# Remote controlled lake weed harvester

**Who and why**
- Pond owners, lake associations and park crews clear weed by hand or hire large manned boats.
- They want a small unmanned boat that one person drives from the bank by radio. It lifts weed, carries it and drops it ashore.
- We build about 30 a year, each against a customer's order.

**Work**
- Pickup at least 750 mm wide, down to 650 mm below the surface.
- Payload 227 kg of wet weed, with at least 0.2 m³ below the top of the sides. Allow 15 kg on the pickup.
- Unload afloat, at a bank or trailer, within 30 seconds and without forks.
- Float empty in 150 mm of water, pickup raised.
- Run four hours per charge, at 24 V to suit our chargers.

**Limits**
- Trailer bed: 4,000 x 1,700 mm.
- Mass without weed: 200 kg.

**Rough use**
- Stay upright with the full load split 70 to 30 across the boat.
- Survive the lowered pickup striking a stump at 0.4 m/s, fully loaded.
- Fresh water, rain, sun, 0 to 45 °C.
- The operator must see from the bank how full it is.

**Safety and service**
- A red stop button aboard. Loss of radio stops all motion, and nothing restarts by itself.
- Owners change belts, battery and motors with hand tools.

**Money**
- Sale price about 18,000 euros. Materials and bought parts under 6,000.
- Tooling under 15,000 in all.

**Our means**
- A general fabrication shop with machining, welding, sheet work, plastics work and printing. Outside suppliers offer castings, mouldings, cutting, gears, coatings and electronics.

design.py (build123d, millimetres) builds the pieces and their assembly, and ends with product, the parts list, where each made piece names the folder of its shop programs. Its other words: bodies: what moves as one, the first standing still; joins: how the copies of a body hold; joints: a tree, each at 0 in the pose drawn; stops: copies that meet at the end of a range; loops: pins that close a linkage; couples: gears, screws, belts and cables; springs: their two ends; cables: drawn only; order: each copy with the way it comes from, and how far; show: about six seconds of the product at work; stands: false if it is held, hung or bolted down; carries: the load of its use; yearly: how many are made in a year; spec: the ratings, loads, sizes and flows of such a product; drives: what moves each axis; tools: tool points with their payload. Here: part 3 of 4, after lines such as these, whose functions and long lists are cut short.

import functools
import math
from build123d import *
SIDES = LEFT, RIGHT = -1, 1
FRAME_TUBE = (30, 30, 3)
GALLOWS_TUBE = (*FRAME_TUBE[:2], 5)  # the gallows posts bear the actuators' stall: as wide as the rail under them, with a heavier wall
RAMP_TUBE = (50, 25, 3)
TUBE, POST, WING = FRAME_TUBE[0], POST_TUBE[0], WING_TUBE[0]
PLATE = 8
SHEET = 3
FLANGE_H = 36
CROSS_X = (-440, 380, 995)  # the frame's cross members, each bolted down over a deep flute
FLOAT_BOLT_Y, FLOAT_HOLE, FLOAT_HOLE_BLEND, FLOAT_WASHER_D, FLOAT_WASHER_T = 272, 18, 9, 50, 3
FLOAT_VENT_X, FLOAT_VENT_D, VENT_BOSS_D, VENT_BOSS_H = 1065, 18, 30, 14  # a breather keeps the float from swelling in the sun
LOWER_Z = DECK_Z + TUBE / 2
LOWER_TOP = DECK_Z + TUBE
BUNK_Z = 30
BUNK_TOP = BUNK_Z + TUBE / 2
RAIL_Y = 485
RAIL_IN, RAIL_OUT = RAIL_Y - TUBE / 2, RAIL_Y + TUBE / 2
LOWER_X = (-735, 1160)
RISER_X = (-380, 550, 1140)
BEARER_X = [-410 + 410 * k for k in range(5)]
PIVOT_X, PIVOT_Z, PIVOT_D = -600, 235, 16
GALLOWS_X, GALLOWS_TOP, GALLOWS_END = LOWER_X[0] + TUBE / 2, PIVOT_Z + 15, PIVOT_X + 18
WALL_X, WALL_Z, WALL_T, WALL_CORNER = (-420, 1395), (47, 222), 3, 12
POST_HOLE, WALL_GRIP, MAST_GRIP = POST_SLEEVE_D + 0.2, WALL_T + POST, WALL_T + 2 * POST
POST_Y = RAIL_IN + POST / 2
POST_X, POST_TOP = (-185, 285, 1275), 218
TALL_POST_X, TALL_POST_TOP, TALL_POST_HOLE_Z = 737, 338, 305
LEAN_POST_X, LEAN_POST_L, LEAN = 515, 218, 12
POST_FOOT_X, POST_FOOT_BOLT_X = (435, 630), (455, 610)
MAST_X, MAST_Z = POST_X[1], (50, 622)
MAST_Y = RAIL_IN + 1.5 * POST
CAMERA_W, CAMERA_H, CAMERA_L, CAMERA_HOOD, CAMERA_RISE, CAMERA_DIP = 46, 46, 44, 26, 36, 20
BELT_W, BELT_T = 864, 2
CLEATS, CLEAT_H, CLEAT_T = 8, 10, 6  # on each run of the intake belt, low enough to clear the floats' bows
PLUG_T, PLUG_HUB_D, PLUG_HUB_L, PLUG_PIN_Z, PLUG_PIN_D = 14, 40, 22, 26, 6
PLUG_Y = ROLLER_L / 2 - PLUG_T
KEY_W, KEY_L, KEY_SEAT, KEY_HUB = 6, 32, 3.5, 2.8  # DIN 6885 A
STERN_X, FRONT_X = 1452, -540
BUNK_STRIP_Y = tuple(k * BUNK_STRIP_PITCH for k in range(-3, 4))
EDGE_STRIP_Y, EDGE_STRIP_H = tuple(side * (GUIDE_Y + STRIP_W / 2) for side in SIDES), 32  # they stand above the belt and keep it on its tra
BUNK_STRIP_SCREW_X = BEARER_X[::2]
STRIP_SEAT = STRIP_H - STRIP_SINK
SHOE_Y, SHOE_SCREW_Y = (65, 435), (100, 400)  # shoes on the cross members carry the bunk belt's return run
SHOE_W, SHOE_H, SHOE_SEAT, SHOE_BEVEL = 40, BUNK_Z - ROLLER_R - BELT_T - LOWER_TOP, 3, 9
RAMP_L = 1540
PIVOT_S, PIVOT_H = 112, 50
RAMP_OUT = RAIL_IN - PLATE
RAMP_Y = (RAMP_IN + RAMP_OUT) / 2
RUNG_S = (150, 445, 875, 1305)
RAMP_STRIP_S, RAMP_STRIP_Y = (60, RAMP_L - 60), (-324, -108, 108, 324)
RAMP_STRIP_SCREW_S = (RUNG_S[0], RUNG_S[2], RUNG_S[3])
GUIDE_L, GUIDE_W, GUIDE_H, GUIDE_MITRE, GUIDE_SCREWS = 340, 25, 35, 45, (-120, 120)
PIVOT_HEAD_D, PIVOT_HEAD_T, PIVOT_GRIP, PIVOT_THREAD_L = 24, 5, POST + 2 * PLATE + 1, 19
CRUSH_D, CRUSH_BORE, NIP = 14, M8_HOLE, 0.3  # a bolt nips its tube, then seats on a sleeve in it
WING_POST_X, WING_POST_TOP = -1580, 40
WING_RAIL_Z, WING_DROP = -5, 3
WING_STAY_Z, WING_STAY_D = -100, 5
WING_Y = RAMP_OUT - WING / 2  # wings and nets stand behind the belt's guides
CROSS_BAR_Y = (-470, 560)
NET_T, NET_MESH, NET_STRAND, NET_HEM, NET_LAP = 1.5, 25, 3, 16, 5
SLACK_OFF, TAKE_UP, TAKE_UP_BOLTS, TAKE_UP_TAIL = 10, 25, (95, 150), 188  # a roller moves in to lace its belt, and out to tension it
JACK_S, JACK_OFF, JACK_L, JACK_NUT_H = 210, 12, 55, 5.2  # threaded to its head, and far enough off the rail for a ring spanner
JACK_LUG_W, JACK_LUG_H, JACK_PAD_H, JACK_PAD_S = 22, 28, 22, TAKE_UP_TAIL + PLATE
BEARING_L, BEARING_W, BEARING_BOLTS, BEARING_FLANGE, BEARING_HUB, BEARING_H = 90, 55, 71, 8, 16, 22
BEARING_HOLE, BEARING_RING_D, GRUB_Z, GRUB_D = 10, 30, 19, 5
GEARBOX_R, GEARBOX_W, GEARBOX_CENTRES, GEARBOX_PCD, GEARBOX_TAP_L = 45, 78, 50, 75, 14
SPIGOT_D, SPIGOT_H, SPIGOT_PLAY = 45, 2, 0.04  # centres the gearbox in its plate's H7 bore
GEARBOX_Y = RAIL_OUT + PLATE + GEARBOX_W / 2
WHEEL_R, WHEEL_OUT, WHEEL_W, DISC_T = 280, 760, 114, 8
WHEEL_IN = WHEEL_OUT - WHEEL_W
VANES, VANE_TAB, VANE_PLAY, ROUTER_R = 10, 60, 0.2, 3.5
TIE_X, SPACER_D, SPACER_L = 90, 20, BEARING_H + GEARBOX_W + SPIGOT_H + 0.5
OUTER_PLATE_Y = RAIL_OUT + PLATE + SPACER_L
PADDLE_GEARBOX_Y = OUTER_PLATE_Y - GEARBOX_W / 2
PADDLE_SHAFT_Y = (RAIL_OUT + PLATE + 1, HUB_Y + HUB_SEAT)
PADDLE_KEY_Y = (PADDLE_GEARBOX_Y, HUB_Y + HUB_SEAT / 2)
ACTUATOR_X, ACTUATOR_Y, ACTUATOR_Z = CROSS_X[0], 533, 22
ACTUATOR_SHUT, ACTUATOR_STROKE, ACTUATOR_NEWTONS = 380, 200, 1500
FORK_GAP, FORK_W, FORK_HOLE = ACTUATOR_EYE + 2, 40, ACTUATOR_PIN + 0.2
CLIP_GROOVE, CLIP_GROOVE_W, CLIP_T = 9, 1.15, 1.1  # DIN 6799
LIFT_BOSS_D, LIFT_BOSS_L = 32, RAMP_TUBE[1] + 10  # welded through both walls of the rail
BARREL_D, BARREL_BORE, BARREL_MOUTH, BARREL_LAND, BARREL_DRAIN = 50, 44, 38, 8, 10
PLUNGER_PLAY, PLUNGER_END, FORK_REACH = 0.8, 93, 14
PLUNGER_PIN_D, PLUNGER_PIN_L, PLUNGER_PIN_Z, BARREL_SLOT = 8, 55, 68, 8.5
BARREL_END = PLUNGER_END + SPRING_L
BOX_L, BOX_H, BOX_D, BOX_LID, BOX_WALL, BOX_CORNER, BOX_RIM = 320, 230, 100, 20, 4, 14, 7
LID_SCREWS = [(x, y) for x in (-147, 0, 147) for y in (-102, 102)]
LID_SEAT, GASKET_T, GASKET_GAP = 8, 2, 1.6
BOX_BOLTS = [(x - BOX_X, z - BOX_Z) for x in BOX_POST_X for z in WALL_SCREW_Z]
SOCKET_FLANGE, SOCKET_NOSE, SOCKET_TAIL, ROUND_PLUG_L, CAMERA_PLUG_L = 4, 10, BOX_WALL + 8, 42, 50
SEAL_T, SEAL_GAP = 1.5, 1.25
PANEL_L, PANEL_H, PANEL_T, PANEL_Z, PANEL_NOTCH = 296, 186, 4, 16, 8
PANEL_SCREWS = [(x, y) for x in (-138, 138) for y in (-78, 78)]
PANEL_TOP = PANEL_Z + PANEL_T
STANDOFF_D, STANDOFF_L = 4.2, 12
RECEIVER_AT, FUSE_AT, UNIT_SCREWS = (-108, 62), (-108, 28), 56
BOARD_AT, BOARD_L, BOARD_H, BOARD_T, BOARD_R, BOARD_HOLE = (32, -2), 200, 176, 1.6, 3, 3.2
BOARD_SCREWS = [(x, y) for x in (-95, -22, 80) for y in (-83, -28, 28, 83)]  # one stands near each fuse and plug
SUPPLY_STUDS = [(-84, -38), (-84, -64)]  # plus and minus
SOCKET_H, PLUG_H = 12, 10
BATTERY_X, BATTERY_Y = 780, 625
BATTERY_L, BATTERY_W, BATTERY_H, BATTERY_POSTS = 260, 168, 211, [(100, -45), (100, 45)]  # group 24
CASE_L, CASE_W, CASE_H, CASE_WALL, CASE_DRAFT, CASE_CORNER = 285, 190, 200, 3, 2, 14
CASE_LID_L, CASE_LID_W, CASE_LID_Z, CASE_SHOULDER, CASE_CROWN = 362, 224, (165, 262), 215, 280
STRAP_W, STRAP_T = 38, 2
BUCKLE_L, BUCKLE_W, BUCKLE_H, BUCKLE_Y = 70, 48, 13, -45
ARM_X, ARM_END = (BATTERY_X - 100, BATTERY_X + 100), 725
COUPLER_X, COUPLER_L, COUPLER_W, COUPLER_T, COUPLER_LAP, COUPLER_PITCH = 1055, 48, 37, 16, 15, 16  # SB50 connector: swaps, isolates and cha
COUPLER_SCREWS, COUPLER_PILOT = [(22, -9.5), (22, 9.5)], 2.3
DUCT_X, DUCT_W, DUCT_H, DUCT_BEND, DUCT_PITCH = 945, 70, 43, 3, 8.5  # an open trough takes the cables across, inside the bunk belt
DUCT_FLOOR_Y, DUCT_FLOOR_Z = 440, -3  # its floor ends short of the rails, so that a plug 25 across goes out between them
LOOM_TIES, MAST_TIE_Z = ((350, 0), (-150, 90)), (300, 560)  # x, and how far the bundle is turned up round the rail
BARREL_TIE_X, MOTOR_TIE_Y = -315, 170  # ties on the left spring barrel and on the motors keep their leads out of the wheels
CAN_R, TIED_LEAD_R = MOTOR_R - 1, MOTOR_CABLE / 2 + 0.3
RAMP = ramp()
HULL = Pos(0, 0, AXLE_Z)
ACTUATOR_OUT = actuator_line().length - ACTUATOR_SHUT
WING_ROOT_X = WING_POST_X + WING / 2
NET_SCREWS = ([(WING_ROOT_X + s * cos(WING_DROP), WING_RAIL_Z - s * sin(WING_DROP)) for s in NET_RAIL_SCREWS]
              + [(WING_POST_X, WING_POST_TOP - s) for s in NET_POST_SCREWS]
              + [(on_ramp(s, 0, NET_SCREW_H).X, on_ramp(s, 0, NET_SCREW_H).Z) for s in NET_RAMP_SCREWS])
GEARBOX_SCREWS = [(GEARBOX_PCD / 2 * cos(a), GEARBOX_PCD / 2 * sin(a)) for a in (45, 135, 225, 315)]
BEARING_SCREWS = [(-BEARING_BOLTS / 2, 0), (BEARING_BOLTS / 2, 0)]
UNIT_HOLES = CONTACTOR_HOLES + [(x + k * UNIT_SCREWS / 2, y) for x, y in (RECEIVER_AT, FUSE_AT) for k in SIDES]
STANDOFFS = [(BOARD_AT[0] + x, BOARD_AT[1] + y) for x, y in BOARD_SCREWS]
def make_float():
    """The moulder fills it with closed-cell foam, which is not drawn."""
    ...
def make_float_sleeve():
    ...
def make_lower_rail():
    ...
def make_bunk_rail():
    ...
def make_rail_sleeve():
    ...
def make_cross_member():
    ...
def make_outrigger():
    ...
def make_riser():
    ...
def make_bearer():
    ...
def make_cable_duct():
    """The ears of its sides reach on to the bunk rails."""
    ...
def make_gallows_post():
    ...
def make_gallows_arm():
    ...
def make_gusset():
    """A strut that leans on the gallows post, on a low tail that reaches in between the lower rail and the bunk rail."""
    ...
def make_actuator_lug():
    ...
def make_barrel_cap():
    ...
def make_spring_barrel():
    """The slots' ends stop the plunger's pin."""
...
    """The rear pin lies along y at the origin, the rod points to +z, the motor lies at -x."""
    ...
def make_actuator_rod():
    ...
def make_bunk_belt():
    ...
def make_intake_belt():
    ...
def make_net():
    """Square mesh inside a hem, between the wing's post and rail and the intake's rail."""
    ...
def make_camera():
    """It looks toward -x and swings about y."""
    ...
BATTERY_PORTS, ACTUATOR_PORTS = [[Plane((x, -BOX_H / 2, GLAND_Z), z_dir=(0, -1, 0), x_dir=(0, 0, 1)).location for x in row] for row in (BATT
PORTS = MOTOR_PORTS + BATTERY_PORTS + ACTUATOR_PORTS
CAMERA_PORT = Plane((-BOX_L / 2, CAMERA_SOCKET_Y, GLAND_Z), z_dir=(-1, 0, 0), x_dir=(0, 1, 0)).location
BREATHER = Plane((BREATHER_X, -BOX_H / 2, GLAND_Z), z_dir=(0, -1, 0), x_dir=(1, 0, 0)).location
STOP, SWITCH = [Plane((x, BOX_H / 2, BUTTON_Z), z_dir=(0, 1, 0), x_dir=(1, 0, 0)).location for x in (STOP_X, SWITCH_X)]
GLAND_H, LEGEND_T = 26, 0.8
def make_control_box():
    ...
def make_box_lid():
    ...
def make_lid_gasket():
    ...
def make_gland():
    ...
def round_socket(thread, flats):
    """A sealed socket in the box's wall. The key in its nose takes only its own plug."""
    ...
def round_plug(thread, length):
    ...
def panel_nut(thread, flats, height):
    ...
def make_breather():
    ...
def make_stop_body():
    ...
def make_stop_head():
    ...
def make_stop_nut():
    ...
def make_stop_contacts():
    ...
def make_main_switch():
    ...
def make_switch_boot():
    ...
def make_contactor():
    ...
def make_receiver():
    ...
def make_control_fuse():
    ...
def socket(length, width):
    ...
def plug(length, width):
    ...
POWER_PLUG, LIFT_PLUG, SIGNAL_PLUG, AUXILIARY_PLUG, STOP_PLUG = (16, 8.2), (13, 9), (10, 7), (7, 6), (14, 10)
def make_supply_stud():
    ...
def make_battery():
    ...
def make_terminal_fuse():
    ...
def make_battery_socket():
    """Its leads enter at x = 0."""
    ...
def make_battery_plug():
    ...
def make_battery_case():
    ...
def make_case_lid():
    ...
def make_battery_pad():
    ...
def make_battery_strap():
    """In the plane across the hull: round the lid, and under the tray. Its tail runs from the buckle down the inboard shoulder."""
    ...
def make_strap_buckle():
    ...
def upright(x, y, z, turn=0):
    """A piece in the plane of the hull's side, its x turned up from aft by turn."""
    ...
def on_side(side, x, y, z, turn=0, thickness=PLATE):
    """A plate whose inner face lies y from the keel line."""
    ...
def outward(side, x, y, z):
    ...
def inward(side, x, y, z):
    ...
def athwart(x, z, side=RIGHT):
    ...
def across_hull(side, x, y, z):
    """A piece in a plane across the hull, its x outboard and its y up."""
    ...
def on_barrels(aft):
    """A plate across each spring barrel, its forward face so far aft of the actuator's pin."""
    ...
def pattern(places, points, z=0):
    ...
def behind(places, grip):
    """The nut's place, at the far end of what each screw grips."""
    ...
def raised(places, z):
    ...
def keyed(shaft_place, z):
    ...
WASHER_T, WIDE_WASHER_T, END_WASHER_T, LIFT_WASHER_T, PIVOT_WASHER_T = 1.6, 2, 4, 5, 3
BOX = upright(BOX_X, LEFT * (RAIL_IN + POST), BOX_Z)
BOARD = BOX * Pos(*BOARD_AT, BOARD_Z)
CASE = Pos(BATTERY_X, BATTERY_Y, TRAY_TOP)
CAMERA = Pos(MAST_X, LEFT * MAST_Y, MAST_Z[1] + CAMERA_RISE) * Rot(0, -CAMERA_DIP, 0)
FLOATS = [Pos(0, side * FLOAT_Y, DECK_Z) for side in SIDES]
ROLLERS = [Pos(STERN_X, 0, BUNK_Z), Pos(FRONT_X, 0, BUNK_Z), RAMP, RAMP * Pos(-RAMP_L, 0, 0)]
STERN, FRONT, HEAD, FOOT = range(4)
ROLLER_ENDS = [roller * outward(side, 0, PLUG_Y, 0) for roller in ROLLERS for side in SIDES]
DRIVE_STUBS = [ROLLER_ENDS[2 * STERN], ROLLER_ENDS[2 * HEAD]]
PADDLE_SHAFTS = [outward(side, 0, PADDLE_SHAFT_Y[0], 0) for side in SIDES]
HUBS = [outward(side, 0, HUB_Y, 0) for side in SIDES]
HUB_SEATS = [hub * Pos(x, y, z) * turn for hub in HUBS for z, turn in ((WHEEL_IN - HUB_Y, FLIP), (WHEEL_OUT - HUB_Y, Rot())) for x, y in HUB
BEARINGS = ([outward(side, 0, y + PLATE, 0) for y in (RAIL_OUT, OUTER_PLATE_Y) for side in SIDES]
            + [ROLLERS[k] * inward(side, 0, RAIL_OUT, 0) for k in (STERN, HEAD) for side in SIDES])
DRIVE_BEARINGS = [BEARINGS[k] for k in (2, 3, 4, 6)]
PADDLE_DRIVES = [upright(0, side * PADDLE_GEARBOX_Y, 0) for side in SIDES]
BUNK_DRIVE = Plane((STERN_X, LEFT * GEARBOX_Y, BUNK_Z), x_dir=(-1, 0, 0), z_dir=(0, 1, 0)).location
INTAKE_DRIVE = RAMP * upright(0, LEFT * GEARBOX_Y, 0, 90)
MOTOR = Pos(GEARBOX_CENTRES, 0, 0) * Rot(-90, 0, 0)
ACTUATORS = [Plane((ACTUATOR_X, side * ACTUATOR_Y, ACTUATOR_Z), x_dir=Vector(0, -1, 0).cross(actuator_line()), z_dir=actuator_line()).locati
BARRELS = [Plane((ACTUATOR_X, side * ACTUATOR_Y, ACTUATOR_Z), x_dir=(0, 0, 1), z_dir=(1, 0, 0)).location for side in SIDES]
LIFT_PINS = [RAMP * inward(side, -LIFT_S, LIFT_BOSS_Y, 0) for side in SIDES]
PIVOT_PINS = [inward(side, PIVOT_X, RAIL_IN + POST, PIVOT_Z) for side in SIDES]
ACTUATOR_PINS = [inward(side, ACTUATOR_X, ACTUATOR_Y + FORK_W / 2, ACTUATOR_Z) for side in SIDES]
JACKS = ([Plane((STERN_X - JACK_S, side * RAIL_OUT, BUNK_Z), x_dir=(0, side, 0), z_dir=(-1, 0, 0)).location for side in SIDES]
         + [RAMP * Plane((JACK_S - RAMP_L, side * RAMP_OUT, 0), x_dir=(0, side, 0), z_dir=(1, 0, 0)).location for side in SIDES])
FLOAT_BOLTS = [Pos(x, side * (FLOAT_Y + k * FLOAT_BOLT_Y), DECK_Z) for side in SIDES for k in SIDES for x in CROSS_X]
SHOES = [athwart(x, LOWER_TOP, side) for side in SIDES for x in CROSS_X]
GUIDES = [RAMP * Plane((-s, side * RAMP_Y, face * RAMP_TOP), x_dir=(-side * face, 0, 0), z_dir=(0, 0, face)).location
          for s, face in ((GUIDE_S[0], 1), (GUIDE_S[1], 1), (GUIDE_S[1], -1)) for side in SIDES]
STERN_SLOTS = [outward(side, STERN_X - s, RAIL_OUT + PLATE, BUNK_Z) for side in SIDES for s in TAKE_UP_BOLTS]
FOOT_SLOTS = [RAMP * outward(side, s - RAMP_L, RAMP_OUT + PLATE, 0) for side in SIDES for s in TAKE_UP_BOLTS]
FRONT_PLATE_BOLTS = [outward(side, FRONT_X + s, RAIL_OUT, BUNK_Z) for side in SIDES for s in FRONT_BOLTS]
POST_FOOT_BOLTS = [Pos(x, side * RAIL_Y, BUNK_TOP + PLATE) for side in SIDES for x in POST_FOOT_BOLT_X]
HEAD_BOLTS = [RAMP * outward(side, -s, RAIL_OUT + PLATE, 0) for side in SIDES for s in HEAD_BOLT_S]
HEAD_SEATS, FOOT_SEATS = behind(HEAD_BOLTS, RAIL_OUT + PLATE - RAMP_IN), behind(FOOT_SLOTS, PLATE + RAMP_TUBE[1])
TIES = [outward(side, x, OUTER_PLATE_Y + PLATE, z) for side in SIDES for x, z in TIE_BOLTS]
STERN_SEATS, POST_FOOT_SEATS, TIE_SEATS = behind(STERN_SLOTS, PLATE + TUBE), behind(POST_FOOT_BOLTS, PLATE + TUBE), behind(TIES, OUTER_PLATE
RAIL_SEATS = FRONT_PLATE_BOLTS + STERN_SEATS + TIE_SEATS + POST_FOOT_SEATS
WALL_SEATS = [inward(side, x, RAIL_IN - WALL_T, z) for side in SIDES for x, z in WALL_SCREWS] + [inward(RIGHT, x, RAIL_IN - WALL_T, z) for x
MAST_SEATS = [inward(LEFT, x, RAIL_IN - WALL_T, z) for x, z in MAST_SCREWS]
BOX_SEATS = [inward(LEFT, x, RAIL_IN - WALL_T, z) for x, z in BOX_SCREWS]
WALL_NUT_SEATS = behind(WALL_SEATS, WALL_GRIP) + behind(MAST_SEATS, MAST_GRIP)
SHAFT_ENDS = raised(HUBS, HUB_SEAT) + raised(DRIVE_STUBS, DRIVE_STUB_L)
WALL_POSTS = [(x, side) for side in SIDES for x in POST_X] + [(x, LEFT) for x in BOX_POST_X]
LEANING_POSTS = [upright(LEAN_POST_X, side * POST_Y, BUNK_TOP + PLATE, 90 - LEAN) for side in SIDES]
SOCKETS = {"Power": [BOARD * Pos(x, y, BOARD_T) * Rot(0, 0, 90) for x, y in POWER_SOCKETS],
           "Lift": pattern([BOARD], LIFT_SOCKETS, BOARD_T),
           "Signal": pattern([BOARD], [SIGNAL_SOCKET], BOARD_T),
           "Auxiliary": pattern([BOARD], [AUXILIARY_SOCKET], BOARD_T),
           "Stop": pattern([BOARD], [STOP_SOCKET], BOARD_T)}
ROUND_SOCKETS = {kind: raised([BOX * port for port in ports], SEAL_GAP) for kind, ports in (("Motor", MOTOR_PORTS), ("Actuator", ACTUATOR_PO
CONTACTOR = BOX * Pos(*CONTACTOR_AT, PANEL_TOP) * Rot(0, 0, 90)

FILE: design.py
BOX_PORTS, BOX_GLANDS = [BOX * port for port in PORTS], [BOX * port for port in BATTERY_PORTS]
SMALL_FITTINGS = [BOX * CAMERA_PORT, BOX * BREATHER]
FLOAT_VENTS = pattern(FLOATS, [(FLOAT_VENT_X, 0)], VENT_BOSS_H)
FUSE = BOX * Pos(*FUSE_AT, PANEL_TOP)
COUPLER = outward(RIGHT, COUPLER_X, RAIL_OUT, BUNK_Z)
STOP_SEAT = BOX * STOP * Pos(0, 0, SEAL_GAP)
SWITCH_SEAT = BOX * SWITCH * Pos(0, 0, -BOX_WALL - SEAL_GAP)

PLACES = {
    "Float": FLOATS,
    "Vent boss": raised(FLOAT_VENTS, -VENT_BOSS_H),
    "Float bolt washer": raised(FLOAT_BOLTS, FRAME_TUBE[2]),
    "Float bolt": raised(FLOAT_BOLTS, FRAME_TUBE[2] + WASHER_T),
    "Float sleeve": behind(FLOAT_BOLTS, 0),
    "Float washer": behind(FLOAT_BOLTS, FLANGE_H),
    "Float nut": behind(FLOAT_BOLTS, FLANGE_H + FLOAT_WASHER_T),

    "Lower rail": [upright(0, side * RAIL_Y, LOWER_Z) for side in SIDES],
    "Rail plug": [Pos(x, side * RAIL_Y, LOWER_Z) * Rot(0, 90 * end, 0) for side in SIDES for x, end in zip(LOWER_X, SIDES)],
    "Cross member": [athwart(x, LOWER_Z) for x in CROSS_X],
    "Outrigger": [athwart(x, LOWER_Z, side) for side in SIDES for x in CROSS_X],
    "Riser": [upright(x, side * RAIL_Y, LOWER_TOP, 90) for side in SIDES for x in RISER_X],
    "Bunk rail": [upright(0, side * RAIL_Y, BUNK_Z) for side in SIDES],
    "Bearer": [athwart(x, BUNK_Z) for x in BEARER_X],
    "Cable duct": [athwart(DUCT_X, DUCT_FLOOR_Z)],
    "Duct grommet": [athwart(DUCT_X, DUCT_FLOOR_Z, side) * Pos(DUCT_FLOOR_Y, 0, 0) for side in SIDES],
    "Rail sleeve": raised(RAIL_SEATS, NIP - TUBE),
    "Frame washer": RAIL_SEATS,
    "Gallows post": [upright(GALLOWS_X, side * RAIL_Y, 0, 90) for side in SIDES],
    "Gallows plug": [Pos(GALLOWS_X, side * RAIL_Y, GALLOWS_TOP) for side in SIDES],
    "Gallows arm": [upright(0, side * POST_Y, PIVOT_Z) for side in SIDES],
    "Gusset": [on_side(side, GALLOWS_X + TUBE / 2, POST_Y - PLATE / 2, LOWER_TOP) for side in SIDES],
    "Actuator lug": on_barrels(BARREL_MOUTH + PLATE),
    "Spring barrel": BARRELS,
    "Barrel cap": on_barrels(BARREL_END),
    "Jack lug": JACKS,
    "Jack pad": raised(JACKS, TAKE_UP_TAIL - JACK_S),
    "Jack screw": pattern(JACKS, [(JACK_OFF, 0)], JACK_L + JACK_PAD_S - JACK_S),
    "Jack nut": pattern(JACKS, [(JACK_OFF, 0)], PLATE),
    "Battery arm": [athwart(x, LOWER_Z) for x in ARM_X],
    "Battery tray": [Pos(BATTERY_X, BATTERY_Y, LOWER_TOP)],

    "Wall post": [upright(x, side * POST_Y, 0, 90) for x, side in WALL_POSTS],
    "Tall post": [upright(TALL_POST_X, side * POST_Y, 0, 90) for side in SIDES],
    "Leaning post": LEANING_POSTS,
    "Post foot": [Pos(sum(POST_FOOT_X) / 2, side * RAIL_Y, BUNK_TOP) for side in SIDES],
    "Post foot washer": POST_FOOT_BOLTS,
    "Post foot bolt": raised(POST_FOOT_BOLTS, WIDE_WASHER_T),
    "Post foot nut": raised(POST_FOOT_SEATS, WIDE_WASHER_T),
    "Tube plug": ([Pos(x, side * POST_Y, POST_TOP) for x, side in WALL_POSTS] + [Pos(TALL_POST_X, side * POST_Y, TALL_POST_TOP) for side in SIDES]
                  + [place * Pos(LEAN_POST_L, 0, 0) * Rot(0, 90, 0) for place in LEANING_POSTS]),
    "Left wall": [on_side(LEFT, 0, RAIL_IN - WALL_T, 0, thickness=WALL_T)],
    "Right wall": [on_side(RIGHT, 0, RAIL_IN - WALL_T, 0, thickness=WALL_T)],
    "Post sleeve": raised(WALL_SEATS + BOX_SEATS, -WALL_GRIP),
    "Mast sleeve": raised(MAST_SEATS, -MAST_GRIP),
    "Wall washer": WALL_SEATS + MAST_SEATS + BOX_SEATS,
    "Wall screw": raised(WALL_SEATS, WASHER_T),
    "Mast screw": raised(MAST_SEATS, WASHER_T),
    "Box screw": raised(BOX_SEATS, WASHER_T),
    "Post washer": WALL_NUT_SEATS,
    "Wall nut": raised(WALL_NUT_SEATS, WASHER_T),
    "Mast": [upright(MAST_X, LEFT * MAST_Y, 0, 90)],
    "Camera yoke": [Pos(MAST_X, LEFT * MAST_Y, MAST_Z[1]) * Rot(0, 0, 90)],
    "Camera": [CAMERA],
    "Camera screw, thread lock": [CAMERA * outward(side, 0, CAMERA_W / 2 + SHEET, 0) for side in SIDES],

    "Bunk strip": [Pos(0, y, BUNK_TOP) for y in BUNK_STRIP_Y],
    "Edge strip": [Pos(0, y, BUNK_TOP) for y in EDGE_STRIP_Y],
    "Bunk strip screw": [Pos(x, y, BUNK_TOP + STRIP_SEAT) for y in BUNK_STRIP_Y + EDGE_STRIP_Y for x in BUNK_STRIP_SCREW_X],
    "Return shoe": SHOES,
    "Shoe screw": pattern(SHOES, [(y, 0) for y in SHOE_SCREW_Y], SHOE_SEAT),
    "Bunk belt": [ROLLERS[STERN]],
    "Stern plate": [on_side(side, STERN_X, RAIL_OUT, BUNK_Z) for side in SIDES],
    "Stern washer": STERN_SLOTS,
    "Stern bolt": raised(STERN_SLOTS, WASHER_T),
    "Stern nut": raised(STERN_SEATS, WIDE_WASHER_T),
    "Front plate": [on_side(side, FRONT_X, RAMP_OUT, BUNK_Z, 180) for side in SIDES],
    "Front bolt": raised(FRONT_PLATE_BOLTS, WIDE_WASHER_T),
    "Front nut": behind(FRONT_PLATE_BOLTS, PLATE + TUBE),

    "Roller tube": [roller * upright(0, 0, 0) for roller in ROLLERS],
    "Lagging": [roller * upright(0, 0, 0) for roller in ROLLERS],
    "Roller plug": ROLLER_ENDS,
    "Spring pin": [end * Pos(0, 0, PLUG_PIN_Z) * Rot(90, 0, 0) for end in ROLLER_ENDS],
    "Drive stub": DRIVE_STUBS,
    "Plain stub": [ROLLER_ENDS[2 * k + 1] for k in (STERN, HEAD)],
    "Idler stub": [ROLLER_ENDS[2 * k + end] for k in (FRONT, FOOT) for end in (0, 1)],
    "Roller bush": [ROLLERS[k] * outward(side, 0, RAMP_OUT, 0) for k in (FRONT, FOOT) for side in SIDES],
    "Bearing housing": BEARINGS,
    "Bearing ring": BEARINGS,
    "Bearing screw, thread lock": pattern(BEARINGS, BEARING_SCREWS, BEARING_FLANGE),
    "Grub screw": [bearing * grub for bearing in BEARINGS for grub in GRUBS],
    "Gearbox screw, thread lock": pattern(DRIVE_BEARINGS, GEARBOX_SCREWS),
    "Shaft sleeve": raised(DRIVE_BEARINGS, SPIGOT_H - PLATE),
    "Key": ([keyed(place, y - PADDLE_SHAFT_Y[0]) for place in PADDLE_SHAFTS for y in PADDLE_KEY_Y]
            + [keyed(place, DRIVE_KEYWAYS[0][0] + KEY_RUN / 2) for place in DRIVE_STUBS]),
    "End washer": SHAFT_ENDS,
    "End screw, thread lock": raised(SHAFT_ENDS, END_WASHER_T),

    "Paddle gearbox": PADDLE_DRIVES,
    "Paddle motor": [place * MOTOR for place in PADDLE_DRIVES],
    "Paddle motor cap": [place * MOTOR for place in PADDLE_DRIVES],
    "Paddle gearbox output": raised(PADDLE_SHAFTS, PADDLE_GEARBOX_Y - PADDLE_SHAFT_Y[0]),
    "Bunk gearbox": [BUNK_DRIVE],
    "Bunk motor": [BUNK_DRIVE * MOTOR],
    "Bunk motor cap": [BUNK_DRIVE * MOTOR],
    "Bunk gearbox output": raised(DRIVE_STUBS[:1], GEARBOX_Y - PLUG_Y),
    "Intake gearbox": [INTAKE_DRIVE],
    "Intake motor": [INTAKE_DRIVE * MOTOR],
    "Intake motor cap": [INTAKE_DRIVE * MOTOR],
    "Intake gearbox output": raised(DRIVE_STUBS[1:], GEARBOX_Y - PLUG_Y),

    "Inner paddle plate": [on_side(side, 0, RAIL_OUT, 0) for side in SIDES],
    "Outer paddle plate": [on_side(side, 0, OUTER_PLATE_Y, 0) for side in SIDES],
    "Spacer": raised(TIES, -PLATE - SPACER_L),
    "Tie bolt, thread lock": raised(TIE_SEATS, WIDE_WASHER_T),
    "Plate washer": TIES,
    "Plate screw, thread lock": raised(TIES, WIDE_WASHER_T),
    "Paddle shaft": PADDLE_SHAFTS,
    "Hub": HUBS,
    "Paddle disc": [outward(side, 0, y, 0) for side in SIDES for y in (WHEEL_IN, WHEEL_OUT - DISC_T)],
    "Vane": [outward(side, 0, WHEEL_IN + WHEEL_W / 2, 0) * Rot(0, 0, 360 * k / VANES) * Pos(WHEEL_R, DISC_T / 2, 0) * Rot(90, 0, 0) for side in SIDES for k in range(VANES)],
    "Hub washer": HUB_SEATS,
    "Hub screw, thread lock": raised(HUB_SEATS, WIDE_WASHER_T),

    "Intake rail": [RAMP * upright(0, side * RAMP_Y, 0) for side in SIDES],
    "Rung": [RAMP * athwart(-s, 0) for s in RUNG_S],
    "Pivot lug": [RAMP * on_side(side, -PIVOT_S, RAMP_OUT - PLATE, PIVOT_H) for side in SIDES],
    "Pivot bush": [inward(side, PIVOT_X, RAMP_OUT, PIVOT_Z) for side in SIDES],
    "Pivot pin": PIVOT_PINS,
    "Pivot washer": raised(PIVOT_PINS, PIVOT_GRIP),
    "Pivot nut": raised(PIVOT_PINS, PIVOT_GRIP + PIVOT_WASHER_T),
    "Intake strip": [RAMP * Pos(0, y, TUBE / 2) * Rot(0, 0, 180) for y in RAMP_STRIP_Y],
    "Belt guide": GUIDES,
    "Intake strip screw": [RAMP * Pos(-s, y, TUBE / 2 + STRIP_SEAT) for y in RAMP_STRIP_Y for s in RAMP_STRIP_SCREW_S] + pattern(GUIDES, [(x, 0) for x in GUIDE_SCREWS], STRIP_SEAT),
    "Intake belt": [RAMP],
    "Head block": [RAMP * on_side(side, 0, RAMP_OUT, 0, thickness=RAIL_OUT - RAMP_OUT) for side in SIDES],
    "Head motor plate": [RAMP * on_side(LEFT, 0, RAIL_OUT, 0)],
    "Head plate": [RAMP * on_side(RIGHT, 0, RAIL_OUT, 0)],
    "Head bolt": HEAD_BOLTS,

    "Head nut": raised(HEAD_SEATS, WIDE_WASHER_T),
    "Foot plate": [RAMP * on_side(side, -RAMP_L, RAMP_OUT, 0, 180) for side in SIDES],
    "Foot washer": FOOT_SLOTS,
    "Foot bolt": raised(FOOT_SLOTS, WASHER_T),
    "Foot nut": raised(FOOT_SEATS, WIDE_WASHER_T),
    "Crush sleeve": raised(HEAD_SEATS + FOOT_SEATS, NIP - RAMP_TUBE[1]),
    "Rail washer": HEAD_SEATS + FOOT_SEATS,
    "Wing post": [upright(WING_POST_X, side * WING_Y, WING_POST_TOP, -90) for side in SIDES],
    "Wing rail": [upright(WING_ROOT_X, side * WING_Y, WING_RAIL_Z, -WING_DROP) for side in SIDES],
    "Wing stay": [upright(WING_ROOT_X, side * WING_Y, WING_STAY_Z, -WING_DROP) for side in SIDES],
    "Cross bar": [athwart(WING_POST_X, WING_POST_TOP + WING / 2)],
    "Bar plug": [outward(side, WING_POST_X, abs(y), WING_POST_TOP + WING / 2) for side, y in zip(SIDES, CROSS_BAR_Y)],
    "Net": [on_side(side, 0, RAMP_OUT, 0, thickness=NET_T) for side in SIDES],
    "Net screw": [outward(side, x, RAMP_OUT + NET_T, z) for side in SIDES for x, z in NET_SCREWS],

    "Relief spring": raised(BARRELS, PLUNGER_END),
    "Plunger": BARRELS,
    "Plunger pin": [place * Pos(0, 0, PLUNGER_PIN_Z) * Rot(0, 90, 0) for place in BARRELS],
    "Actuator housing": ACTUATORS,
    "Actuator rod": raised(ACTUATORS, ACTUATOR_OUT),
    "Actuator pin": ACTUATOR_PINS,
    "E-clip": [place * Pos(0, 0, CLIP_Z) * Rot(0, 0, -90 * side) for side, place in zip(SIDES, ACTUATOR_PINS)],
    "Lift boss": LIFT_PINS,
    "Lift pin": LIFT_PINS,
    "Lift pin washer": raised(LIFT_PINS, LIFT_BOSS_L),
    "Lift pin nut": raised(LIFT_PINS, LIFT_BOSS_L + LIFT_WASHER_T),
    "Rod washer": behind(LIFT_PINS, LIFT_BODY_L + FORK_GAP),
    "Rod nut": behind(LIFT_PINS, LIFT_BODY_L + FORK_GAP + WIDE_WASHER_T),

    "Control box": [BOX],
    "Lid gasket": raised([BOX], BOX_D),
    "Box lid": raised([BOX], BOX_D),
    "Lid screw": pattern([BOX], LID_SCREWS, BOX_D + LID_SEAT),
    "Panel": raised([BOX], PANEL_Z),
    "Panel screw": pattern([BOX], PANEL_SCREWS, PANEL_TOP),
    "Standoff": pattern([BOX], STANDOFFS, PANEL_Z),
    "Controller board": [BOARD],
    "Board screw": pattern([BOARD], BOARD_SCREWS, BOARD_T),
    **{f"{kind} socket": places for kind, places in SOCKETS.items()},
    **{f"{kind} plug": raised(places, SOCKET_H) for kind, places in SOCKETS.items()},
    "Supply stud": pattern([BOARD], SUPPLY_STUDS, BOARD_T),
    **{f"{kind} socket": places for kind, places in ROUND_SOCKETS.items()},
    **{f"{kind} plug": raised(places, SOCKET_FLANGE) for kind, places in ROUND_SOCKETS.items()},
    "Contactor": [CONTACTOR],
    "Receiver": pattern([BOX], [RECEIVER_AT], PANEL_TOP),
    "Control fuse": [FUSE],
    "Unit screw": pattern([BOX], UNIT_HOLES, PANEL_TOP + 4),
    "Gland seal": BOX_PORTS,
    "Cable gland": raised(BOX_GLANDS, SEAL_GAP),
    "Gland nut": behind(BOX_PORTS, BOX_WALL),
    "Small seal": SMALL_FITTINGS + FLOAT_VENTS + behind([BOX * SWITCH], BOX_WALL),
    "Breather": raised(SMALL_FITTINGS[1:] + FLOAT_VENTS, SEAL_GAP),
    "Small gland nut": behind(SMALL_FITTINGS, BOX_WALL),
    "Stop legend": [BOX * STOP],
    "Stop seal": [BOX * STOP],
    "Emergency stop button body": [STOP_SEAT],
    "Emergency stop button head": [STOP_SEAT],
    "Emergency stop button nut": behind([BOX * STOP], BOX_WALL),
    "Emergency stop button contacts": [STOP_SEAT],
    "Main switch": [SWITCH_SEAT],
    "Switch boot": [BOX * SWITCH],

    "Battery case": [CASE],
    "Battery": raised([CASE], CASE_WALL),
    "Terminal fuse": pattern([CASE], BATTERY_POSTS[:1], CASE_WALL + BATTERY_H + 5),
    "Terminal nut": pattern([CASE], BATTERY_POSTS[1:], CASE_WALL + BATTERY_H + 5),
    "Battery pad": raised([CASE], CASE_WALL + BATTERY_H),
    "Case lid": [CASE],
    "Battery strap": [CASE * Rot(0, 0, 90) * Rot(90, 0, 0)],
    "Strap buckle": [CASE * Pos(0, BUCKLE_Y, CASE_LID_Z[1] + STRAP_T)],
    "Battery socket": [COUPLER],
    "Battery socket screw": pattern([COUPLER], COUPLER_SCREWS, COUPLER_T),
    "Battery plug": [COUPLER * Pos(COUPLER_L - COUPLER_LAP, 0, 0)],
    "Loom tie": [across_hull(side, x, RAIL_Y, BUNK_Z) * Rot(0, 0, turn) for side in SIDES for x, turn in LOOM_TIES],
    "Mast tie": [Pos(MAST_X, LEFT * MAST_Y, z) for z in MAST_TIE_Z],
    "Barrel tie": raised(BARRELS[:1], BARREL_TIE_X - ACTUATOR_X),
    "Paddle motor tie": raised([drive * MOTOR for drive in PADDLE_DRIVES], MOTOR_TIE_Y),
    "Intake motor tie": raised([INTAKE_DRIVE * MOTOR * Rot(0, 0, -90)], PIVOT_S),
}


def each(name, piece):
    return [HULL * place * piece for place in PLACES[name]]


if __name__ == "__main__":
    gearbox, gearbox_output, motor, motor_cap = make_gearbox(), make_gearbox_output(), make_motor(), make_motor_cap()
    rail_bolt, wall_screw, m4_screw, strip_screw = make_hex_bolt(8, 55), make_button_screw(6, 40), make_cap_screw(4, 10), make_tapping_screw(4.8, 25)
    tie_bolt, net_screw = make_cap_screw(8, 60), make_tapping_screw(4.2, 13)
    m8_nut, m12_nut = make_lock_nut(8), make_lock_nut(12)
    m8_washer, wide_washer = make_washer(8.4, 16, WASHER_T), make_washer(8.4, 24, WIDE_WASHER_T)
    assembly = Compound(children=[
        *each("Float", make_float()),  # Float
        *each("Vent boss", make_vent_boss()),  # Vent boss
        *each("Float bolt washer", m8_washer),  # Float bolt washer
        *each("Float bolt", tie_bolt),  # Float bolt
        *each("Float sleeve", make_float_sleeve()),  # Float sleeve
        *each("Float washer", make_washer(8.4, FLOAT_WASHER_D, FLOAT_WASHER_T)),  # Float washer
        *each("Float nut", m8_nut),  # Float nut
        *each("Lower rail", make_lower_rail()),  # Lower rail
        *each("Rail plug", make_rail_plug()),  # Rail plug
        *each("Cross member", make_cross_member()),  # Cross member
        *each("Outrigger", make_outrigger()),  # Outrigger
        *each("Riser", make_riser()),  # Riser
        *each("Bunk rail", make_bunk_rail()),  # Bunk rail
        *each("Bearer", make_bearer()),  # Bearer
        *each("Cable duct", make_cable_duct()),  # Cable duct
        *each("Duct grommet", make_duct_grommet()),  # Duct grommet
        *each("Rail sleeve", make_rail_sleeve()),  # Rail sleeve
        *each("Frame washer", wide_washer),  # Frame washer
        *each("Gallows post", make_gallows_post()),  # Gallows post
        *each("Gallows plug", make_gallows_plug()),  # Gallows plug
        *each("Gallows arm", make_gallows_arm()),  # Gallows arm
        *each("Gusset", make_gusset()),  # Gusset
        *each("Actuator lug", make_actuator_lug()),  # Actuator lug
        *each("Spring barrel", make_spring_barrel()),  # Spring barrel
        *each("Barrel cap", make_barrel_cap()),  # Barrel cap
        *each("Jack lug", make_jack_lug()),  # Jack lug
        *each("Jack pad", make_jack_pad()),  # Jack pad
        *each("Jack screw", make_hex_bolt(6, JACK_L)),  # Jack screw
        *each("Jack nut", panel_nut(6, 10, JACK_NUT_H)),  # Jack nut
        *each("Battery arm", make_battery_arm()),  # Battery arm
        *each("Battery tray", make_battery_tray()),  # Battery tray
        *each("Wall post", make_wall_post()),  # Wall post
        *each("Tall post", make_tall_post()),  # Tall post
        *each("Leaning post", make_leaning_post()),  # Leaning post
        *each("Post foot", make_post_foot()),  # Post foot
        *each("Post foot washer", wide_washer),  # Post foot washer
        *each("Post foot bolt", rail_bolt),  # Post foot bolt
        *each("Post foot nut", m8_nut),  # Post foot nut
        *each("Tube plug", make_tube_plug()),  # Tube plug
        *each("Left wall", make_left_wall()),  # Left wall
        *each("Right wall", make_right_wall()),  # Right wall
        *each("Post sleeve", make_post_sleeve()),  # Post sleeve
        *each("Mast sleeve", make_mast_sleeve()),  # Mast sleeve
        *each("Wall washer", make_washer(6.4, 18, WASHER_T)),  # Wall washer
        *each("Wall screw", wall_screw),  # Wall screw
        *each("Mast screw", make_button_screw(6, 65)),  # Mast screw
        *each("Box screw", wall_screw),  # Box screw
        *each("Post washer", make_washer(6.4, 12, WASHER_T)),  # Post washer
        *each("Wall nut", make_lock_nut(6)),  # Wall nut
        *each("Mast", make_mast()),  # Mast
        *each("Camera yoke", make_camera_yoke()),  # Camera yoke
        *each("Camera", make_camera()),  # Camera
        *each("Camera screw, thread lock", m4_screw),  # Camera screw, thread lock
        *each("Bunk strip", make_bunk_strip()),  # Bunk strip
        *each("Edge strip", make_edge_strip()),  # Edge strip
        *each("Bunk strip screw", strip_screw),  # Bunk strip screw
        *each("Return shoe", make_return_shoe()),  # Return shoe
        *each("Shoe screw", net_screw),  # Shoe screw
        *each("Bunk belt", make_bunk_belt()),  # Bunk belt
        *each("Stern plate", make_stern_plate()),  # Stern plate
        *each("Stern washer", m8_washer),  # Stern washer
        *each("Stern bolt", rail_bolt),  # Stern bolt
        *each("Stern nut", m8_nut),  # Stern nut
        *each("Front plate", make_front_plate()),  # Front plate
        *each("Front bolt", rail_bolt),  # Front bolt
        *each("Front nut", m8_nut),  # Front nut
        *each("Roller tube", make_roller_tube()),  # Roller tube
        *each("Lagging", make_lagging()),  # Lagging
        *each("Roller plug", make_roller_plug()),  # Roller plug
        *each("Spring pin", make_spring_pin(PLUG_PIN_D, PLUG_HUB_D)),  # Spring pin
        *each("Drive stub", make_drive_stub()),  # Drive stub
        *each("Plain stub", make_plain_stub()),  # Plain stub
        *each("Idler stub", make_idler_stub()),  # Idler stub
        *each("Roller bush", make_roller_bush()),  # Roller bush
        *each("Bearing housing", make_bearing_housing()),  # Bearing housing
        *each("Bearing ring", make_bearing_ring()),  # Bearing ring
        *each("Bearing screw, thread lock", make_cap_screw(8, 16)),  # Bearing screw, thread lock
        *each("Grub screw", make_set_screw(GRUB_D, GRUB_D)),  # Grub screw
        *each("Gearbox screw, thread lock", make_cap_screw(6, 20)),  # Gearbox screw, thread lock
        *each("Shaft sleeve", make_shaft_sleeve()),  # Shaft sleeve
        *each("Key", make_key()),  # Key
        *each("End washer", make_washer(8.4, 23, END_WASHER_T)),  # End washer
        *each("End screw, thread lock", make_cap_screw(8, 20)),  # End screw, thread lock
        *each("Paddle gearbox", gearbox),  # Paddle gearbox
        *each("Paddle motor", motor),  # Paddle motor
        *each("Paddle motor cap", motor_cap),  # Paddle motor cap
        *each("Paddle gearbox output", gearbox_output),  # Paddle gearbox output
        *each("Bunk gearbox", gearbox),  # Bunk gearbox
        *each("Bunk motor", motor),  # Bunk motor
        *each("Bunk motor cap", motor_cap),  # Bunk motor cap
        *each("Bunk gearbox output", gearbox_output),  # Bunk gearbox output
        *each("Intake gearbox", gearbox),  # Intake gearbox
        *each("Intake motor", motor),  # Intake motor
        *each("Intake motor cap", make_tied_motor_cap()),  # Intake motor cap
        *each("Intake gearbox output", gearbox_output),  # Intake gearbox output
        *each("Inner paddle plate", make_inner_paddle_plate()),  # Inner paddle plate
        *each("Outer paddle plate", make_outer_paddle_plate()),  # Outer paddle plate
        *each("Spacer", make_spacer()),  # Spacer
        *each("Tie bolt, thread lock", tie_bolt),  # Tie bolt, thread lock
        *each("Plate washer", wide_washer),  # Plate washer
        *each("Plate screw, thread lock", make_cap_screw(8, 30)),  # Plate screw, thread lock
        *each("Paddle shaft", make_paddle_shaft()),  # Paddle shaft
        *each("Hub", make_hub()),  # Hub
        *each("Paddle disc", make_paddle_disc()),  # Paddle disc
        *each("Vane", make_vane()),  # Vane
        *each("Hub washer", wide_washer),  # Hub washer
        *each("Hub screw, thread lock", make_button_screw(8, 25)),  # Hub screw, thread lock
        *each("Intake rail", make_intake_rail()),  # Intake rail
        *each("Rung", make_rung()),  # Rung
        *each("Pivot lug", make_pivot_lug()),  # Pivot lug
        *each("Pivot bush", make_pivot_bush()),  # Pivot bush
        *each("Pivot pin", make_pivot_pin()),  # Pivot pin
        *each("Pivot washer", make_washer(13, 37, PIVOT_WASHER_T)),  # Pivot washer
        *each("Pivot nut", m12_nut),  # Pivot nut
        *each("Intake strip", make_intake_strip()),  # Intake strip
        *each("Belt guide", make_belt_guide()),  # Belt guide
        *each("Intake strip screw", strip_screw),  # Intake strip screw
        *each("Intake belt", make_intake_belt()),  # Intake belt
        *each("Head block", make_head_block()),  # Head block
        *each("Head motor plate", make_head_motor_plate()),  # Head motor plate
        *each("Head plate", make_head_plate()),  # Head plate
        *each("Head bolt", make_cap_screw(8, 90)),  # Head bolt
        *each("Head nut", m8_nut),  # Head nut
        *each("Foot plate", make_foot_plate()),  # Foot plate
        *each("Foot washer", m8_washer),  # Foot washer
        *each("Foot bolt", make_hex_bolt(8, 50)),  # Foot bolt
        *each("Foot nut", m8_nut),  # Foot nut
        *each("Crush sleeve", make_crush_sleeve()),  # Crush sleeve
        *each("Rail washer", wide_washer),  # Rail washer
        *each("Wing post", make_wing_post()),  # Wing post
        *each("Wing rail", make_wing_rail()),  # Wing rail
        *each("Wing stay", make_wing_stay()),  # Wing stay
        *each("Cross bar", make_cross_bar()),  # Cross bar
        *each("Bar plug", make_bar_plug()),  # Bar plug
        *each("Net", make_net()),  # Net
        *each("Net screw", net_screw),  # Net screw
        *each("Relief spring", make_relief_spring()),  # Relief spring
        *each("Plunger", make_plunger()),  # Plunger
        *each("Plunger pin", make_spring_pin(PLUNGER_PIN_D, PLUNGER_PIN_L)),  # Plunger pin
        *each("Actuator housing", make_actuator_housing()),  # Actuator housing
        *each("Actuator rod", make_actuator_rod()),  # Actuator rod
        *each("Actuator pin", make_actuator_pin()),  # Actuator pin
        *each("E-clip", make_e_clip()),  # E-clip
        *each("Lift boss", make_lift_boss()),  # Lift boss
        *each("Lift pin", make_lift_pin()),  # Lift pin
        *each("Lift pin washer", make_washer(13, 35, LIFT_WASHER_T)),  # Lift pin washer
        *each("Lift pin nut", m12_nut),  # Lift pin nut
        *each("Rod washer", wide_washer),  # Rod washer
        *each("Rod nut", m8_nut),  # Rod nut
        *each("Control box", make_control_box()),  # Control box
        *each("Lid gasket", make_lid_gasket()),  # Lid gasket
        *each("Box lid", make_box_lid()),  # Box lid
        *each("Lid screw", make_cap_screw(4, 16)),  # Lid screw
        *each("Panel", make_panel()),  # Panel
        *each("Panel screw", m4_screw),  # Panel screw
        *each("Standoff", make_standoff()),  # Standoff
        *each("Controller board", make_controller_board()),  # Controller board
        *each("Board screw", make_cap_screw(3, 8)),  # Board screw
        *each("Power socket", socket(*POWER_PLUG)),  # Power socket
        *each("Lift socket", socket(*LIFT_PLUG)),  # Lift socket
        *each("Signal socket", socket(*SIGNAL_PLUG)),  # Signal socket
        *each("Auxiliary socket", socket(*AUXILIARY_PLUG)),  # Auxiliary socket
        *each("Stop socket", socket(*STOP_PLUG)),  # Stop socket
        *each("Power plug", plug(*POWER_PLUG)),  # Power plug
        *each("Lift plug", plug(*LIFT_PLUG)),  # Lift plug
        *each("Signal plug", plug(*SIGNAL_PLUG)),  # Signal plug
        *each("Auxiliary plug", plug(*AUXILIARY_PLUG)),  # Auxiliary plug
        *each("Stop plug", plug(*STOP_PLUG)),  # Stop plug
        *each("Supply stud", make_supply_stud()),  # Supply stud
        *each("Motor socket", round_socket(20, 25)),  # Motor socket
        *each("Actuator socket", round_socket(20, 25)),  # Actuator socket
        *each("Camera socket", round_socket(12, 16)),  # Camera socket
        *each("Motor plug", round_plug(20, ROUND_PLUG_L)),  # Motor plug
        *each("Actuator plug", round_plug(20, ROUND_PLUG_L)),  # Actuator plug
        *each("Camera plug", round_plug(12, CAMERA_PLUG_L)),  # Camera plug
        *each("Contactor", make_contactor()),  # Contactor
        *each("Receiver", make_receiver()),  # Receiver
        *each("Control fuse", make_control_fuse()),  # Control fuse
        *each("Unit screw", m4_screw),  # Unit screw
        *each("Gland seal", make_washer(20, 24.5, SEAL_T)),  # Gland seal
        *each("Cable gland", make_gland()),  # Cable gland
        *each("Gland nut", panel_nut(20, 26, 6)),  # Gland nut
        *each("Small seal", make_washer(12, 16, SEAL_T)),  # Small seal
        *each("Breather", make_breather()),  # Breather
        *each("Small gland nut", panel_nut(12, 17, 5)),  # Small gland nut
        *each("Stop legend", make_washer(32, 60, LEGEND_T)),  # Stop legend
        *each("Stop seal", make_washer(22, 29, SEAL_T)),  # Stop seal
        *each("Emergency stop button body", make_stop_body()),  # Emergency stop button body
        *each("Emergency stop button head", make_stop_head()),  # Emergency stop button head
        *each("Emergency stop button nut", make_stop_nut()),  # Emergency stop button nut
        *each("Emergency stop button contacts", make_stop_contacts()),  # Emergency stop button contacts
        *each("Main switch", make_main_switch()),  # Main switch
        *each("Switch boot", make_switch_boot()),  # Switch boot
        *each("Battery case", make_battery_case()),  # Battery case
        *each("Battery", make_battery()),  # Battery
        *each("Terminal fuse", make_terminal_fuse()),  # Terminal fuse
        *each("Terminal nut", m8_nut),  # Terminal nut
        *each("Battery pad", make_battery_pad()),  # Battery pad
        *each("Case lid", make_case_lid()),  # Case lid
        *each("Battery strap", make_battery_strap()),  # Battery strap
        *each("Strap buckle", make_strap_buckle()),  # Strap buckle
        *each("Battery socket", make_battery_socket()),  # Battery socket
        *each("Battery socket screw", make_tapping_screw(2.9, 22)),  # Battery socket screw
        *each("Battery plug", make_battery_plug()),  # Battery plug
        *each("Loom tie", make_loom_tie()),  # Loom tie
        *each("Mast tie", make_mast_tie()),  # Mast tie
        *each("Barrel tie", make_lead_tie(BARREL_D / 2)),  # Barrel tie
        *each("Paddle motor tie", make_lead_tie(CAN_R)),  # Paddle motor tie
        *each("Intake motor tie", make_lead_tie(CAN_R, rods=True)),  # Intake motor tie
    ])


# ---------------------------------------------------------------- the product: pieces

def copies(*names):
    return [f"{name}-{n + 1}" for name in names for n in range(len(PLACES[name]))]


def some(name, *numbers):
    return [f"{name}-{n}" for n in numbers]


def world(point):
    return [round(v, 2) for v in Vector(point) + HULL.position]


def unit(direction):
    return [round(v, 4) for v in Vector(direction).normalized()]


def made(material, finish, *names, **words):
    return {name: {"folder": name.lower().replace(" ", "_"), "material": material, "finish": finish, **words} for name in names}


def standard(size, *names):
    return {name: {"bought": size, "finish": "stainless steel"} for name in names}


def bought(what, material, finish, grams, **words):
    return {"bought": what, "material": material, "finish": finish, "grams": grams, **words}


def thread(d, pitch, start, end, male=False):
    return {"male": male, "d": d, "pitch": pitch, "from": [round(v, 3) for v in start], "to": [round(v, 3) for v in end]}


def tapped(d, pitch, points, start, end):
    return [thread(d, pitch, (x, y, start), (x, y, end)) for x, y in points]


def round_connector(kind, what, d, pitch, grams):
    ends = [thread(d, pitch, (0, 0, start), (0, 0, end), male=True) for start, end in ((0, -SOCKET_TAIL), (SOCKET_FLANGE, SOCKET_FLANGE + SOCKET_NOSE))]
    return {f"{kind} socket": bought(what.format("panel socket"), "PA6", BLACK, grams, threads=ends),
            f"{kind} plug": bought(what.format("cable plug"), "PA6", BLACK, grams, threads=tapped(d, pitch, [(0, 0)], 1, SOCKET_NOSE))}


def gearmotor(name, what, can, cap):
    faces = [hole for side in SIDES for hole in tapped(6, 1, GEARBOX_SCREWS, side * GEARBOX_W / 2, side * (GEARBOX_W / 2 - GEARBOX_TAP_L))]
    return {f"{name} gearbox": bought(what, "aluminium A380", "black paint", 1500, threads=faces),
            f"{name} gearbox output": bought(what, "steel C45", "steel", 550),
            f"{name} motor": bought(what, "mild steel S235", can, 2200),
            f"{name} motor cap": bought(what, "aluminium A380", cap, 150)}


ALUMINIUM, STAINLESS, BLACK, GREY, WHITE = "aluminium 6061-T6", "stainless steel 304", "black plastic", "light grey plastic", "white plastic"
BEARING = "sealed oval flange bearing unit, light series 004, stainless, shaft 20, bolts 71 apart"
ACTUATOR = f"electric linear actuator 24 V 4 A, {ACTUATOR_NEWTONS} N, 8 mm/s, stroke {ACTUATOR_STROKE}, IP67, self-locking, with end switches and potentiometer"
ENCLOSURE = f"enclosure {BOX_L} x {BOX_H} x {BOX_D + BOX_LID}, IP66, with its holes cut"
STOP_BUTTON = "emergency stop button 22 mm, 40 mm head, twist release, 2 NC"
CONNECTORS = {"Power": ("XT60 two-pole {}, 30 A", "yellow plastic", 4), "Lift": ("keyed six-pole {}, 8 A", BLACK, 1.5), "Signal": ("keyed four-pole {}, 2 A", WHITE, 0.5),
              "Auxiliary": ("keyed two-pole {}, 2 A", WHITE, 0.3), "Stop": ("keyed six-pole {}, 4.2 pitch, 9 A", WHITE, 2.5)}
STRAP = f"webbing strap {STRAP_W} with side-release buckle"

PIECES = {
    **made("HDPE", BLACK, "Float", "Paddle disc", "Vane", "Bunk strip", "Edge strip", "Intake strip", "Return shoe"),
    **made("HDPE", "#1c86dc plastic", "Belt guide"),
    **made("PC", "clear", "Left wall", "Right wall"),
    **made(ALUMINIUM, "aluminium", "Lower rail", "Cross member", "Outrigger", "Riser", "Bunk rail", "Bearer", "Gallows post", "Gallows arm", "Gusset", "Actuator lug", "Spring barrel", "Barrel cap",
           "Jack lug", "Jack pad", "Lift boss", "Battery arm", "Wall post", "Tall post", "Leaning post", "Post foot", "Mast", "Post sleeve", "Mast sleeve", "Stern plate", "Front plate",
           "Roller tube", "Roller plug", "Inner paddle plate", "Outer paddle plate", "Spacer", "Rail sleeve", "Crush sleeve", "Float sleeve", "Intake rail", "Rung", "Pivot lug", "Head block",
           "Head motor plate", "Head plate", "Foot plate", "Wing post", "Wing rail", "Wing stay", "Cross bar"),
    **made(ALUMINIUM, "black anodised aluminium", "Hub"),
    **made("aluminium 5052-H32", "aluminium", "Battery tray", "Cable duct", "Camera yoke", "Panel"),
    **made(STAINLESS, "stainless steel", "Drive stub", "Plain stub", "Idler stub", "Paddle shaft", "Shaft sleeve", "Actuator pin", "Pivot pin", "Lift pin", "Relief spring"),
    **made("acetal (POM)", BLACK, "Roller bush", "Pivot bush", "Plunger"),
    **made("rubber EPDM", "black rubber", "Lagging"),
    **made("FR4", "green", "Controller board"),

    **standard("ISO7380 M8x25", "Hub screw, thread lock"),
    **standard("ISO7380 M6x40", "Wall screw", "Box screw"),
    **standard("ISO7380 M6x65", "Mast screw"),
    **standard("ISO4017 M8x55", "Post foot bolt", "Stern bolt", "Front bolt"),
    **standard("ISO4017 M8x50", "Foot bolt"),
    **standard("ISO4762 M8x60", "Float bolt", "Tie bolt, thread lock"),
    **standard("ISO4762 M8x30", "Plate screw, thread lock"),
    **standard("ISO4762 M8x90", "Head bolt"),
    **standard("ISO4762 M8x16", "Bearing screw, thread lock"),
    **standard("ISO4762 M8x20", "End screw, thread lock"),
    **standard(f"ISO4017 M6x{JACK_L}", "Jack screw"),
    **standard("ISO4032 M6", "Jack nut"),
    **standard("ISO4762 M6x20", "Gearbox screw, thread lock"),
    **standard("ISO4762 M4x16", "Lid screw"),
    **standard("ISO4762 M4x10", "Camera screw, thread lock", "Panel screw", "Unit screw"),
    **standard("ISO4762 M3x8", "Board screw"),
    **standard("ISO4026 M5x5", "Grub screw"),
    **standard("TAPPING 4.8x25", "Bunk strip screw", "Intake strip screw"),
    **standard("TAPPING 4.2x13", "Net screw", "Shoe screw"),
    **standard("TAPPING 2.9x22", "Battery socket screw"),
    **standard("ISO7040 M12", "Pivot nut", "Lift pin nut"),
    **standard("ISO7040 M8", "Float nut", "Post foot nut", "Stern nut", "Front nut", "Head nut", "Foot nut", "Rod nut", "Terminal nut"),
    **standard("ISO7040 M6", "Wall nut"),
    **standard("ISO7089 M6", "Post washer"),
    **standard("ISO7089 M8", "Stern washer", "Foot washer", "Float bolt washer"),
    **standard(f"DIN6799 {CLIP_GROOVE}", "E-clip"),
    **standard(f"STANDOFF M3x{STANDOFF_L}", "Standoff"),
    **{name: bought("large washer ISO 7093 M8, A2", STAINLESS, "stainless steel", 6) for name in ("Hub washer", "Frame washer", "Rail washer", "Rod washer", "Plate washer", "Post foot washer")},
    "End washer": bought("thick washer DIN 6340 M8, A2", STAINLESS, "stainless steel", 11),
    "Float washer": bought(f"mudguard washer M8 x {FLOAT_WASHER_D}, A2", STAINLESS, "stainless steel", 45),
    "Wall washer": bought("large washer ISO 7093 M6, A2", STAINLESS, "stainless steel", 3),
    "Pivot washer": bought("large washer ISO 7093 M12, A2", STAINLESS, "stainless steel", 22),
    "Lift pin washer": bought("thick washer DIN 6340 M12, A2", STAINLESS, "stainless steel", 33),
    "Plunger pin": bought(f"spring pin ISO 8752 {PLUNGER_PIN_D} x {PLUNGER_PIN_L}, A2", "stainless spring steel 301", "stainless steel", 13),
    "Spring pin": bought(f"spring pin ISO 8752 {PLUG_PIN_D} x {PLUG_HUB_D}, A2", "stainless spring steel 301", "stainless steel", 6),
    "Key": bought(f"parallel key DIN 6885 A {KEY_W} x {KEY_W} x {KEY_L}, A4", "stainless steel 316", "stainless steel", 9),
    "Tube plug": bought(f"ribbed plug for square tube {POST} x {POST}", "LDPE", BLACK, 4),
    "Gallows plug": bought(f"ribbed plug for square tube {TUBE} x {TUBE} x {GALLOWS_TUBE[2]}", "LDPE", GREY, 5),
    "Rail plug": bought(f"ribbed plug for square tube {TUBE} x {TUBE}", "LDPE", BLACK, 5),
    "Bar plug": bought(f"ribbed plug for square tube {WING} x {WING}", "LDPE", GREY, 2.5),
    "Duct grommet": bought(f"U edge trim for {SHEET} mm sheet", "rubber EPDM", BLACK, 2),
    "Vent boss": bought("spin-weld boss M12 x 1.5", "HDPE", BLACK, 8, threads=tapped(12, 1.5, [(0, 0)], 0, VENT_BOSS_H)),
    "Loom tie": bought("cable tie 4.8 x 200", "PA6", BLACK, 1),
    "Mast tie": bought("cable tie 4.8 x 200", "PA6", BLACK, 1),
    "Barrel tie": bought("cable tie 4.8 x 200", "PA6", BLACK, 1),
    "Paddle motor tie": bought("cable tie 4.8 x 300", "PA6", BLACK, 2),
    "Intake motor tie": bought("cable tie 4.8 x 370", "PA6", BLACK, 2),

    "Bearing housing": bought(BEARING, STAINLESS, "stainless steel", 160),
    "Bearing ring": bought(BEARING, "stainless steel 420", "stainless steel", 62, threads=[thread(GRUB_D, 0.8, grub.position, (grub * Pos(0, 0, -GRUB_D)).position) for grub in GRUBS]),
    **gearmotor("Paddle", "worm gear motor 24 V 250 W, 30:1, 100 rpm, 17 N m, hollow shaft 20, IP66", "black paint", "aluminium"),
    **gearmotor("Bunk", "worm gear motor 24 V 250 W, 100:1, 30 rpm, 40 N m, hollow shaft 20, IP66", "black paint", "aluminium"),
    **gearmotor("Intake", "worm gear motor 24 V 180 W, 30:1, 100 rpm, 12 N m, hollow shaft 20, IP66", "silver paint", "black paint"),
    "Actuator housing": bought(ACTUATOR, "aluminium 6063-T6", "aluminium", 1000),
    "Actuator rod": bought(ACTUATOR, STAINLESS, "stainless steel", 350),
    "Bunk belt": bought(f"two-ply conveyor belt {BELT_W} x {BELT_T}, laced", "rubber", "#2f8f74 plastic", 7600),
    "Intake belt": bought(f"open-mesh conveyor belt {BELT_W} x {BELT_T}, with edge bands and {2 * CLEATS} cleats {CLEAT_H} high, laced", "rubber", "#1c96ec plastic", 6900),
    "Net": bought(f"polyethylene netting, {NET_MESH} mesh, hemmed", "HDPE", "light grey plastic", 95),

    "Camera": bought("video camera with transmitter 12 V 4 W, IP67", "aluminium A380", "dark grey paint", 220,
                     threads=[thread(4, 0.7, (0, side * CAMERA_W / 2, 0), (0, side * (CAMERA_W / 2 - 9), 0)) for side in SIDES]),
    "Control box": bought(ENCLOSURE, "PC", WHITE, 1000, threads=tapped(4, 0.7, LID_SCREWS, BOX_D, BOX_D - 12) + tapped(4, 0.7, PANEL_SCREWS, PANEL_Z, PANEL_Z - 12) + tapped(6, 1, BOX_BOLTS, 0, 12)),
    "Box lid": bought("lid of the " + ENCLOSURE, "PC", WHITE, 480),
    "Lid gasket": bought("gasket of the " + ENCLOSURE, "silicone", "grey rubber", 15),
    "Cable gland": bought("nylon gland with M20 thread for 6 to 9 mm cable, IP68", "PA6", BLACK, 10, threads=[thread(20, 1.5, (0, 0, 0), (0, 0, -BOX_WALL - 8), male=True)]),
    "Gland nut": bought("lock nut M20 x 1.5, nylon", "PA6", BLACK, 2, threads=tapped(20, 1.5, [(0, 0)], 0, 6)),
    **round_connector("Motor", "two-pole {}, 30 A, IP68, each of the four keyed differently", 20, 1.5, 20),
    **round_connector("Actuator", "five-pole {}, 10 A, IP68", 20, 1.5, 20),
    **round_connector("Camera", "two-pole {}, 4 A, IP68", 12, 1.5, 8),
    "Breather": bought("membrane vent M12 x 1.5, IP68", "PA6", BLACK, 3, threads=[thread(12, 1.5, (0, 0, 0), (0, 0, -BOX_WALL - 7), male=True)]),
    "Small gland nut": bought("lock nut M12 x 1.5, nylon", "PA6", BLACK, 1, threads=tapped(12, 1.5, [(0, 0)], 0, 5)),
    "Stop legend": bought("self-adhesive yellow disc 60", "PVC", "yellow plastic", 2),

    **{name: bought(f"flat sealing washer {d} x {SEAL_T}", "rubber EPDM", "black rubber", grams) for name, d, grams in (("Stop seal", 22, 0.5), ("Gland seal", 20, 0.3), ("Small seal", 12, 0.15))},
    "Emergency stop button body": bought(STOP_BUTTON, "PA6", BLACK, 15, threads=[thread(22, 1.5, (0, 0, 0), (0, 0, -13), male=True)]),
    "Emergency stop button head": bought(STOP_BUTTON, "PA6", "#d0201a plastic", 15),
    "Emergency stop button contacts": bought(STOP_BUTTON, "PA6", BLACK, 30),
    "Emergency stop button nut": bought("ring nut M22 x 1.5", "PA6", BLACK, 3, threads=tapped(22, 1.5, [(0, 0)], 0, 6)),
    "Main switch": bought("toggle switch M12, on-off, SPST, 10 A 250 V", "bakelite", BLACK, 22, threads=[thread(12, 1, (0, 0, 0), (0, 0, 12), male=True)]),
    "Switch boot": bought("sealing boot with nut M12 x 1", "silicone", "black rubber", 4, threads=tapped(12, 1, [(0, 0)], 0, 8)),
    "Contactor": bought("sealed contactor 100 A, coil 24 V 3 W", "PA6-GF30", BLACK, 190),
    "Control fuse": bought("blade fuse 5 A 32 V in its holder", "PA6-GF30", BLACK, 12),
